**Background**

Laboratories that recover DNA or protein from agarose and acrylamide gels must first break the cut slice into small, even pieces. Chopping by hand is slow and carries traces between samples. We want a single-use gel crusher: a spin column that sits in an ordinary 2 ml microcentrifuge tube, the receiver, and breaks up the slice in one spin.

**Goals**

- Take a 0.3 g slice, up to 6 mm across its corners and 20 mm long, loaded with forceps.
- In one 5-minute spin, give crumbs that pass a pipette tip with a 1 mm opening.
- Close against splashes. One thumb shuts it with at most 30 N and opens it with at most 20 N. The closure must not get lost or swapped between samples.
- Let the user see whether the slice has gone.
- Drop into the receiver and lift straight out.

**Constraints**

- Receiver: bore 9.0 mm, mouth edge sharp or broken to 9.4 mm at most, rim 13 mm across, round bottom, 38 mm deep inside. The rim is flat out to 11 mm diameter. Beyond that, stay 0.5 mm above it, because of lid hinges.
- At least 10 mm of the receiver's depth stays free for crumbs.
- Bench centrifuges reach 15,000 x g, in swing-out and 45 degree rotors, at 4 to 40 °C.
- Mass at most 0.7 g.
- Contact with water, running buffer and traces of ethanol. Free of DNA and nucleases; no glue or release agent.
- 500,000 a year. Cost at most €0.10 each, bagged, with tooling spread over three years.
- We are a laboratory plastics firm with moulding, extrusion, welding and clean packing. Toolmakers, machinists, and film, filter and rubber suppliers are on call.

## Design

**What the spin asks for**

At 15,000 x g every gram weighs 147 N. The 0.3 g slice presses down with 44 N, and a column of 0.58 g adds 85 N of its own. In a swing-out rotor all 129 N runs along the axis into whatever holds the column. A 45 degree rotor puts about 0.7 of that along the axis.

The crumbs need room too. In a 9 mm round-bottomed tube, 0.3 ml stands about 6 mm deep. In a 45 degree rotor its surface leans and can climb another 4.5 mm at the wall, which is why the free depth matters.

**Decisions**

1. **Hang the column from the receiver's rim.** A column standing on the receiver's bottom would need legs in the crumb space. A flange on the rim leaves that space open and gives one clear stop. The column reaches 26 mm below the rim, so 12 mm stays free.

2. **Make basket, closure and tether as one piece.** A loose cap needs a second mould and can be swapped between samples. A mesh disc in the bottom needs joining, and its weave holds gel. Both add handling to a part that may cost €0.10. One moulding with a strap avoids them.

3. **Use natural medical polypropylene.** Polystyrene or polycarbonate would be clearer, but a thin strap in either tends to crack when folded double. Polypropylene makes a living hinge, stretches enough to strip small undercuts from the mould, and bears water, buffer and ethanol. It is translucent rather than glass-clear, so it stays unpigmented and thin.

4. **Set the barrel by the bore and the mass limit.** The barrel is 8.7 mm across under the flange, leaving 0.15 mm a side for air to escape. It tapers to about 8.3 mm above the nose. The wall is 0.7 mm. A 1.0 mm wall would add about 0.13 g in the barrel alone and break the 0.7 g limit. Below the flange the direct stress is at most 129 N / 17.5 mm² = 7.4 MPa.

5. **Keep the flange inside the flat part of the rim.** It is 10 mm across, which leaves 0.5 mm a side before the hinge zone, and 0.35 mm when the barrel sits off centre. On a mouth broken to 9.4 mm the flat bearing ring is 8.9 mm², so the pressure is 129 / 8.9 = 14 MPa. A 0.3 mm radius joins flange and barrel. In a sharp-edged mouth this radius meets the edge and centres the barrel, and the flange then sits about 0.04 mm high.

6. **Tear the gel on square edges.** Ten holes of 0.6 mm are well under the 1 mm tip opening. They widen to 0.69 mm below, so the gel meets a sharp edge and then drops clear. Seven lie on a 4.2 mm circle and three on a 1.8 mm circle. The narrowest land between holes is 0.53 mm, at the underside.

7. **Make the floor thicker than the wall.** Before it breaks up, the slice can pack down to about 8.4 mm deep and press with 1000 kg/m³ x 147,150 m/s² x 0.0084 m = 1.24 MPa. The floor's own weight adds 905 x 147,150 x 0.0013 = 0.17 MPa.
   - As a simply supported disc 5.5 mm across and 1.3 mm thick, the floor sees 1.275 x 1.41 x (2.75/1.3)² = 8.0 MPa.
   - Only 43% of the material remains between the closest holes, which raises this to 8.0 / 0.43 = 19 MPa. Polypropylene yields near 30 MPa at 23 °C and 22 MPa at 40 °C.
   - A floor of 0.7 mm, like the wall, would reach over 50 MPa by the same sum.

8. **Taper the bottom.** A nose 3.2 mm long narrows to 6.6 mm. It finds the 9 mm receiver mouth with 1.2 mm a side to spare and funnels the gel toward the holes. Its wall thickens toward the floor, so the change of section is gradual.

9. **Seal with a round lip behind a low bead.** A plain taper plug holds by friction alone and can creep out. A barb of 0.3 mm a side would need 0.6 / 7.2 = 8% of squeeze, too much to strip from the mould.
   - The hollow plug has a 7.2 mm lip. It slides through the 7.3 mm mouth and over a 7.0 mm bead.
   - Shut, the lip rests 0.3 mm past the crest, still squeezed 0.11 mm on the diameter. The bead's sloping flank seals and draws the plate down onto the rim.
   - A lead-in 0.4 mm wide catches a lip that arrives off centre.

10. **Give the thumb an edge.** The cap plate runs out to a tab 2 mm beyond the flange. Shut, the tab reaches 0.5 mm past the receiver's 13 mm rim and 1.3 mm above it, so a thumb gets under it.

11. **Fold the strap in its middle.** It is 10.5 mm long, 3 mm wide and 0.55 mm thick at the roots, hollowed over 6 mm to 0.3 mm at the fold. Its flat underside lies 0.65 mm above the receiver's rim. That height, the strap and a 0.1 mm step below the column's rim make up the 1.3 mm flange.

**Making half a million**

At this volume a multi-cavity steel tool pays for itself, and injection moulding forms everything in one shot. The cap lies open, and the parting plane is the strap's underside.

- **Barrel and bore:** 0.55 degrees of draft on both, with the cavity below and a long cooled core above.
- **Holes:** pins from below shut off on the core. They are 1.3 mm long and thickest at the root.
- **Bead and lip:** both are stripped while warm, at about 4% of diameter. Ramps on both sides let them slide off.
- **Plug:** a moving pin forms its inside and draws back first, so the lip can bend inward.
- **Cap:** it fills through the 0.3 mm fold, with the hollow running smoothly along the flow.
- **Gate:** small, on the barrel opposite the strap, away from seal and seat, and trimmed so that it does not use up the play.

No release agent is used. Nothing is bought in except the tool, resin and bags.

**From mould to rotor**

1. Mould, eject and degate without hand contact.
2. Check by backlit camera for ten open holes and a full cap.
3. Sample the lot for fit, cap force and a full-speed spin, then bag it.
4. The user lowers the column into a receiver, drops in the slice, folds the cap over and presses it home.

**Check against the brief**

| Target | Verdict |
|---|---|
| Slice 6 mm across, 20 mm long | Met: 7.0 mm at the bead and 6.9 mm just above the nose; about 22.8 mm from where the slice rests to the shut plug |
| Crumbs through a 1 mm opening, one 5-minute spin | To be tested; holes are 0.6 mm |
| Shut with 30 N, open with 20 N | To be tested; estimates are 16 to 28 N and 9.5 to 14.5 N, depending on friction |
| Splash-tight | To be tested |
| Closure not lost or swapped | Met: moulded on |
| Slice visible | To be tested; the wall is translucent |
| Drops in, lifts out | Met on size: 0.3 mm of play at the tightest place |
| Flat seat to 11 mm, 0.5 mm above the rim beyond | Flange met at 10 mm; open strap met at 0.65 mm; the folded strap may bulge down only 0.15 mm, so its shape is to be worked out before release, and tested |
| 10 mm free depth | Met: 12 mm |
| 15,000 x g, 4 to 40 °C | Open: at 40 °C the neck's sum fails and the floor's is unfinished; neck to be changed, then both tested; see below |
| Mass 0.7 g | Met: 0.58 g |
| Water, buffer, ethanol | Met by the material |
| No glue or release agent | Met |
| Free of DNA and nucleases | To be tested by lot |
| €0.10 each | Not costed; one piece and no joining serve it |

The weak spot is the neck under the flange. The load turns there from a thin wall into a narrow seat. I estimate 14 to 17 MPa in the wall and 27 to 32 MPa at the skin of the 0.3 mm radius. That is past the 22 MPa yield at 40 °C, so the skin would yield locally there. A larger radius would ride higher on a sharp-edged mouth. The neck therefore stays open: its wall must thicken inward, with mouth and plug narrowed to suit, until the sum falls below yield. The full-speed swing-out spin at 40 °C is then the deciding test.

The floor is meant for spun gel only. Its strength at 40 °C isn't shown yet: 19 MPa against 22 MPa leaves out the notch at the hole edges and creep over the 5-minute spin, and both have to be added to the sum. The column is an open strainer and cannot store liquid.

design.py (build123d, millimetres) builds the pieces and their assembly, and ends with product, the parts list, where each made piece names the folder of its shop programs. Its other words: bodies: what moves as one, the first standing still; holds_by: the pair that keeps a setting, or hand, or load; stops: copies that meet at the end of a range; order: each copy with the way it comes from, and how far; show: about six seconds of the product at work; stands: false if it is held, hung or bolted down; limbs: a latch, tab or flap that bends as part of its piece; yearly: how many are made in a year; spec: the ratings, loads, sizes and flows of such a product.

FILE: design.py
from math import acos, cos, radians, sin, tan

from build123d import *


# Basket. Barrel and flange mate with the 9.0 bore and the rim of a 2 ml microcentrifuge tube.
LENGTH = 26.0
WALL = 0.7
BARREL_D, BARREL_DRAFT = 8.7, 0.55
FLANGE_D, FLANGE_T = 10.0, 1.3
NECK_R = 0.3  # under the flange; it also centres the barrel in the receiver's mouth
NOSE_D, NOSE_H, NOSE_BLEND = 6.6, 3.2, 1.5
EDGE_R, DRAFT = 0.25, 3

# Mouth: a lead-in, and a bead with a long ramp above and a short flank below, where the plug's lip seats
LEAD_IN_W, LEAD_IN_H = 0.4, 0.5
BEAD_D = 7.0
BEAD_RAMP, BEAD_FLANK = 0.9, 0.45

# Floor: the nose's wall thickens toward it; the holes widen downward, so that the gel meets a sharp edge and drops clear
FLOOR_D = 5.5
FLOOR_T, FLOOR_R = 1.3, 0.35
HOLE_D, HOLE_TAPER = 0.6, 2
HOLE_RINGS = [(7, 2.1, 0), (3, 0.9, 60)]  # count, radius, angle of the first

# Strap, hollowed in its middle to a living hinge
STRAP_L, STRAP_W, STRAP_T, STRAP_DROP = 10.5, 3.0, 0.55, 0.1
FOLD_L, FOLD_T = 6.0, 0.3

# Cap: a plate with a thumb tab, and a hollow plug with a flared, round lip that snaps through the bead.
# Shut, the lip is still squeezed 0.11 on the diameter by the bead's flank, which seals and draws the plate onto the rim.
PLATE_T, TAB_D, TAB_OVERHANG = 1.0, 5.4, 2.0
PLUG_D, PLUG_H, PLUG_WALL, PLUG_DRAFT = 6.9, 2.5, 0.5, 1
DISH_DEPTH, DISH_R, ROOT_R = 0.3, 0.4, 0.25
LIP_D, LIP_FLARE = 7.2, 20
LIP_PAST = 0.3  # from the bead's crest down to the lip's with the cap shut

LIP_R = PLUG_WALL / 2
RIM_Z = LENGTH + FLANGE_T
BEAD_Z = RIM_Z - PLUG_H + LIP_R + LIP_PAST
PARTING_Z = RIM_Z - STRAP_DROP - STRAP_T
SEAT_Z = PARTING_Z + PLATE_T
CAP_X = FLANGE_D + STRAP_L
TAB_X = CAP_X + FLANGE_D / 2 + TAB_OVERHANG
FOLD_X, FOLD_Z = CAP_X / 2, (RIM_Z + SEAT_Z) / 2


def corners(sketch, *points):
    """The sketch's vertices at these points."""
    return [sketch.vertices().sort_by_distance((r, z, 0))[0] for r, z in points]


def basket_section():
    """Half section of floor, nose, barrel, flange and mouth."""
    def outside(z):
        return BARREL_D / 2 - (LENGTH - z) * tan(radians(BARREL_DRAFT))

    def bore(z):
        return outside(z) - WALL, z

    heel, floor, neck = (NOSE_D / 2, 0), (FLOOR_D / 2, FLOOR_T), (BARREL_D / 2, LENGTH)
    rim = (FLANGE_D / 2 - (RIM_Z - PARTING_Z) * tan(radians(DRAFT)), RIM_Z)
    seat = (FLANGE_D / 2 - (PARTING_Z - LENGTH) * tan(radians(BARREL_DRAFT)), LENGTH)
    shoulder, mouth = (outside(NOSE_H), NOSE_H), bore(RIM_Z - LEAD_IN_H)
    lead_in = (mouth[0] + LEAD_IN_W, RIM_Z)
    above, crest, below = bore(BEAD_Z + BEAD_RAMP), (BEAD_D / 2, BEAD_Z), bore(BEAD_Z - BEAD_FLANK)
    with BuildSketch() as section:
        with BuildLine():
            Polyline(below, bore(NOSE_H), floor, (0, FLOOR_T), (0, 0), heel, shoulder, neck, seat,
                     (FLANGE_D / 2, PARTING_Z), rim, lead_in, mouth, above)
            TangentArc(crest, above, tangent=(0, 1))
            TangentArc(crest, below, tangent=(0, -1))
        make_face()
        fillet(corners(section, heel, rim, lead_in, mouth), EDGE_R)
        fillet(corners(section, shoulder, bore(NOSE_H)), NOSE_BLEND)
        fillet(corners(section, floor), FLOOR_R)
        fillet(corners(section, neck), NECK_R)
    return section.sketch


def plug_section():
    """Half section of the flared plug and the dished floor inside it, from the plate's underside."""
    def flare_start(end, r):
        return Vector(r, end.Y - (end.X - r) / tan(radians(LIP_FLARE)))

    centre = Vector(LIP_D / 2 - LIP_R, PLATE_T + PLUG_H - LIP_R)
    across = Vector(LIP_R, 0).rotate(Axis.Z, -LIP_FLARE)
    outer, inner = flare_start(centre + across, PLUG_D / 2), flare_start(centre - across, PLUG_D / 2 - PLUG_WALL)
    root = (outer.X + (outer.Y - PLATE_T) * tan(radians(PLUG_DRAFT)), PLATE_T)
    dish_z, foot = PLATE_T - DISH_DEPTH, PLUG_D / 2 + 2 * ROOT_R
    dish = (inner.X - (inner.Y - dish_z) * tan(radians(PLUG_DRAFT)), dish_z)
    with BuildSketch() as section:
        with BuildLine():
            Polyline(centre - across, inner, dish, (0, dish_z), (0, 0), (foot, 0), (foot, PLATE_T), root, outer, centre + across)
            ThreePointArc(centre + across, centre + (0, LIP_R), centre - across)
        make_face()
        fillet(corners(section, dish), DISH_R)
        fillet(corners(section, root), ROOT_R)
    return section.sketch


def make_column():
    with BuildPart() as cap:
        # Teardrop plate
        with BuildSketch(Plane.XY.offset(PARTING_Z)):
            tab_centre = TAB_X - TAB_D / 2
            flank = acos((FLANGE_D - TAB_D) / 2 / (tab_centre - CAP_X))
            with BuildLine():
                a = Vector(CAP_X + FLANGE_D / 2 * cos(flank), FLANGE_D / 2 * sin(flank))
                b = Vector(tab_centre + TAB_D / 2 * cos(flank), TAB_D / 2 * sin(flank))
                ThreePointArc(a, (CAP_X - FLANGE_D / 2, 0), (a.X, -a.Y))
                ThreePointArc(b, (TAB_X, 0), (b.X, -b.Y))
                mirror(Line(a, b), Plane.XZ)
            make_face()
        extrude(amount=PLATE_T, dir=(0, 0, 1), taper=DRAFT)
        fillet(cap.edges().group_by(Axis.Z)[-1], EDGE_R)

        # Plug
        with Locations((CAP_X, 0, PARTING_Z)):
            Cylinder(PLUG_D / 2, 2 * PLATE_T, mode=Mode.SUBTRACT)
        with BuildSketch(Plane.XZ.shift_origin((CAP_X, 0, PARTING_Z))):
            add(plug_section())
        revolve(axis=Axis((CAP_X, 0, 0), (0, 0, 1)))

    with BuildPart() as column:
        # Basket
        with BuildSketch(Plane.XZ):
            add(basket_section())
        revolve(axis=Axis.Z)

        # Crushing holes
        for count, radius, angle in HOLE_RINGS:
            with PolarLocations(radius, count, angle):
                Cone(HOLE_D / 2 + FLOOR_T * tan(radians(HOLE_TAPER)), HOLE_D / 2, FLOOR_T,
                     align=(Align.CENTER, Align.CENTER, Align.MIN), mode=Mode.SUBTRACT)

        # Strap and its fold
        with BuildSketch(Plane.XY.offset(PARTING_Z)):
            with Locations((FOLD_X, 0)):
                Rectangle(CAP_X - BARREL_D, STRAP_W)
        extrude(amount=STRAP_T, taper=DRAFT)
        with BuildSketch(Plane.XZ.shift_origin((FOLD_X, 0, PARTING_Z))):
            with BuildLine():
                hollow = ThreePointArc((-FOLD_L / 2, STRAP_T), (0, FOLD_T), (FOLD_L / 2, STRAP_T))
                Line(hollow @ 0, hollow @ 1)
            make_face()
        extrude(amount=STRAP_W, both=True, mode=Mode.SUBTRACT)
        add(cap.part)
    return column.part


if __name__ == "__main__":
    assembly = Compound(children=[
        Location((0, 0, 0)) * make_column(),  # Column-1
    ])

SNAP = ["cap", "Column-1"]  # the plug's lip in the mouth, under its bead
FLANGE_GRIP = [0, -FLANGE_D / 2, PARTING_Z]
RECEIVER, RECEIVER_RIM_D, RECEIVER_RIM_T = "2 ml microcentrifuge tube", 13, 1.2
RECEIVER_GRIP = [0, -RECEIVER_RIM_D / 2, LENGTH - RECEIVER_RIM_T / 2]
RCF, GRAMS, GEL_GRAMS = 15000, 0.58, 0.3
WEIGHT = round(GRAMS * 9.81e-3, 3)
SPUN_GEL, SPUN_COLUMN = (round(grams * 9.81e-3 * RCF) for grams in (GEL_GRAMS, GRAMS))

product = {
    "name": "Gel crusher spin column",
    "yearly": 500000,
    "pieces": {"Column": {"folder": "column", "material": "PP medical", "finish": "clear"}},
    "bodies": {"column": ["Column-1"]},
    "limbs": [{"name": "cap", "of": "Column-1", "at": [FOLD_X, 0, FOLD_Z], "axis": [0, -1, 0], "range": [0, 180], "holds_by": SNAP,
               "box": [[FOLD_X, -FLANGE_D, LENGTH], [TAB_X + 1, FLANGE_D, SEAT_Z + PLUG_H + 1]]}],
    "stops": [{"joint": "cap", "at": 180, "between": SNAP}],
    "order": [{"put": ["Column-1"]}],
    "show": [{"move": {"cap": 174}, "seconds": 1.6}, {"move": {"cap": 180}, "seconds": 0.6}, {"move": {"cap": 180}, "seconds": 1.6},
             {"move": {"cap": 174}, "seconds": 0.6}, {"move": {"cap": 0}, "seconds": 1.6}],
    "stands": False,  # it hangs by its flange in the receiver
    "spec": {
        "size": [TAB_X + FLANGE_D / 2, FLANGE_D, SEAT_Z + PLUG_H], "grams": GRAMS,
        "mates": [],  # the receiver's bore is the tube maker's own size
        "wetted": ["Column-1"], "meets": ["water", "ethanol"], "range_c": [4, 40], "rcf": RCF,
        "flows": [{"of": "water", "bar": 12, "in": [0, 0, RIM_Z - 1], "out": [HOLE_RINGS[0][1], 0, FLOOR_T / 4], "bore": HOLE_D}],
        "loads": [{"on": "Column-1", "newtons": SPUN_GEL, "way": [0, 0, -1], "at": [0, 0, FLOOR_T]},
                  {"on": "Column-1", "newtons": SPUN_COLUMN, "way": [0, 0, -1], "at": [BARREL_D / 2 - WALL / 2, 0, LENGTH / 2]}],
        "acts": [
            {"act": "lift", "mate": "bench", "from": 0, "to": 50, "grip": "Column-1", "at": FLANGE_GRIP,
             "by": ["weight"], "curve": [[0, WEIGHT], [50, WEIGHT]], "source": "worked"},
            {"act": "lower into the receiver", "mate": RECEIVER, "from": 0, "to": LENGTH, "grip": "Column-1", "at": FLANGE_GRIP, "hold": RECEIVER,
             "by": ["weight", "flange landing on the rim"],
             "curve": [[0, -WEIGHT], [LENGTH - 0.1, -WEIGHT], [LENGTH, 1.5]], "source": "worked"},
            {"act": "drop the gel slice in", "mate": "gel slice in forceps", "from": 0, "to": 20, "at": [0, 0, RIM_Z], "grip": "Column-1", "hold": RECEIVER,
             "by": ["wet gel clinging to the wall"], "curve": [[0, 0], [5, 0.05], [20, 0.05]], "source": "guessed"},
            {"act": "snap cap close", "joint": "cap", "from": 0, "to": 180, "grip": "Column-1", "at": [CAP_X, 0, PARTING_Z], "hold": "Column-1",
             "by": [SNAP], "curve": [[0, 0], [174, 0.5], [175, 14], [176.5, 22], [178.3, 17], [179.4, 0], [179.9, -4], [180, 10]], "source": "worked"},
            {"act": "lower into the rotor, in the receiver", "mate": "rotor hole", "from": 0, "to": 40, "grip": RECEIVER, "at": RECEIVER_GRIP,
             "by": ["receiver brushing its hole"], "curve": [[0, 0], [39.8, 0.3], [40, 2]], "source": "usual values"},
            {"act": "tube from hole", "mate": "rotor hole", "from": 0, "to": 40, "grip": RECEIVER, "at": RECEIVER_GRIP,
             "by": ["weight", "receiver bedded in by the spin"], "curve": [[0, 0], [0.2, 2], [2, 0.3], [40, 0.02]], "source": "usual values"},
            {"act": "draw out of the receiver", "mate": RECEIVER, "from": 0, "to": LENGTH, "grip": "Column-1", "at": FLANGE_GRIP, "hold": RECEIVER,
             "by": ["weight", "wet film"], "curve": [[0, 0], [0.2, 0.5], [2, 0.1], [LENGTH, WEIGHT]], "source": "usual values"},
            {"act": "snap cap open", "joint": "cap", "from": 180, "to": 0, "grip": "Column-1", "at": [TAB_X - 0.5, 0, SEAT_Z], "hold": "Column-1",
             "by": [SNAP], "curve": [[180, 10.5], [179.4, 12], [178.3, 7], [176.5, 3], [175, 0], [168, -0.3], [0, 0]], "source": "worked"},
        ],
    },
}
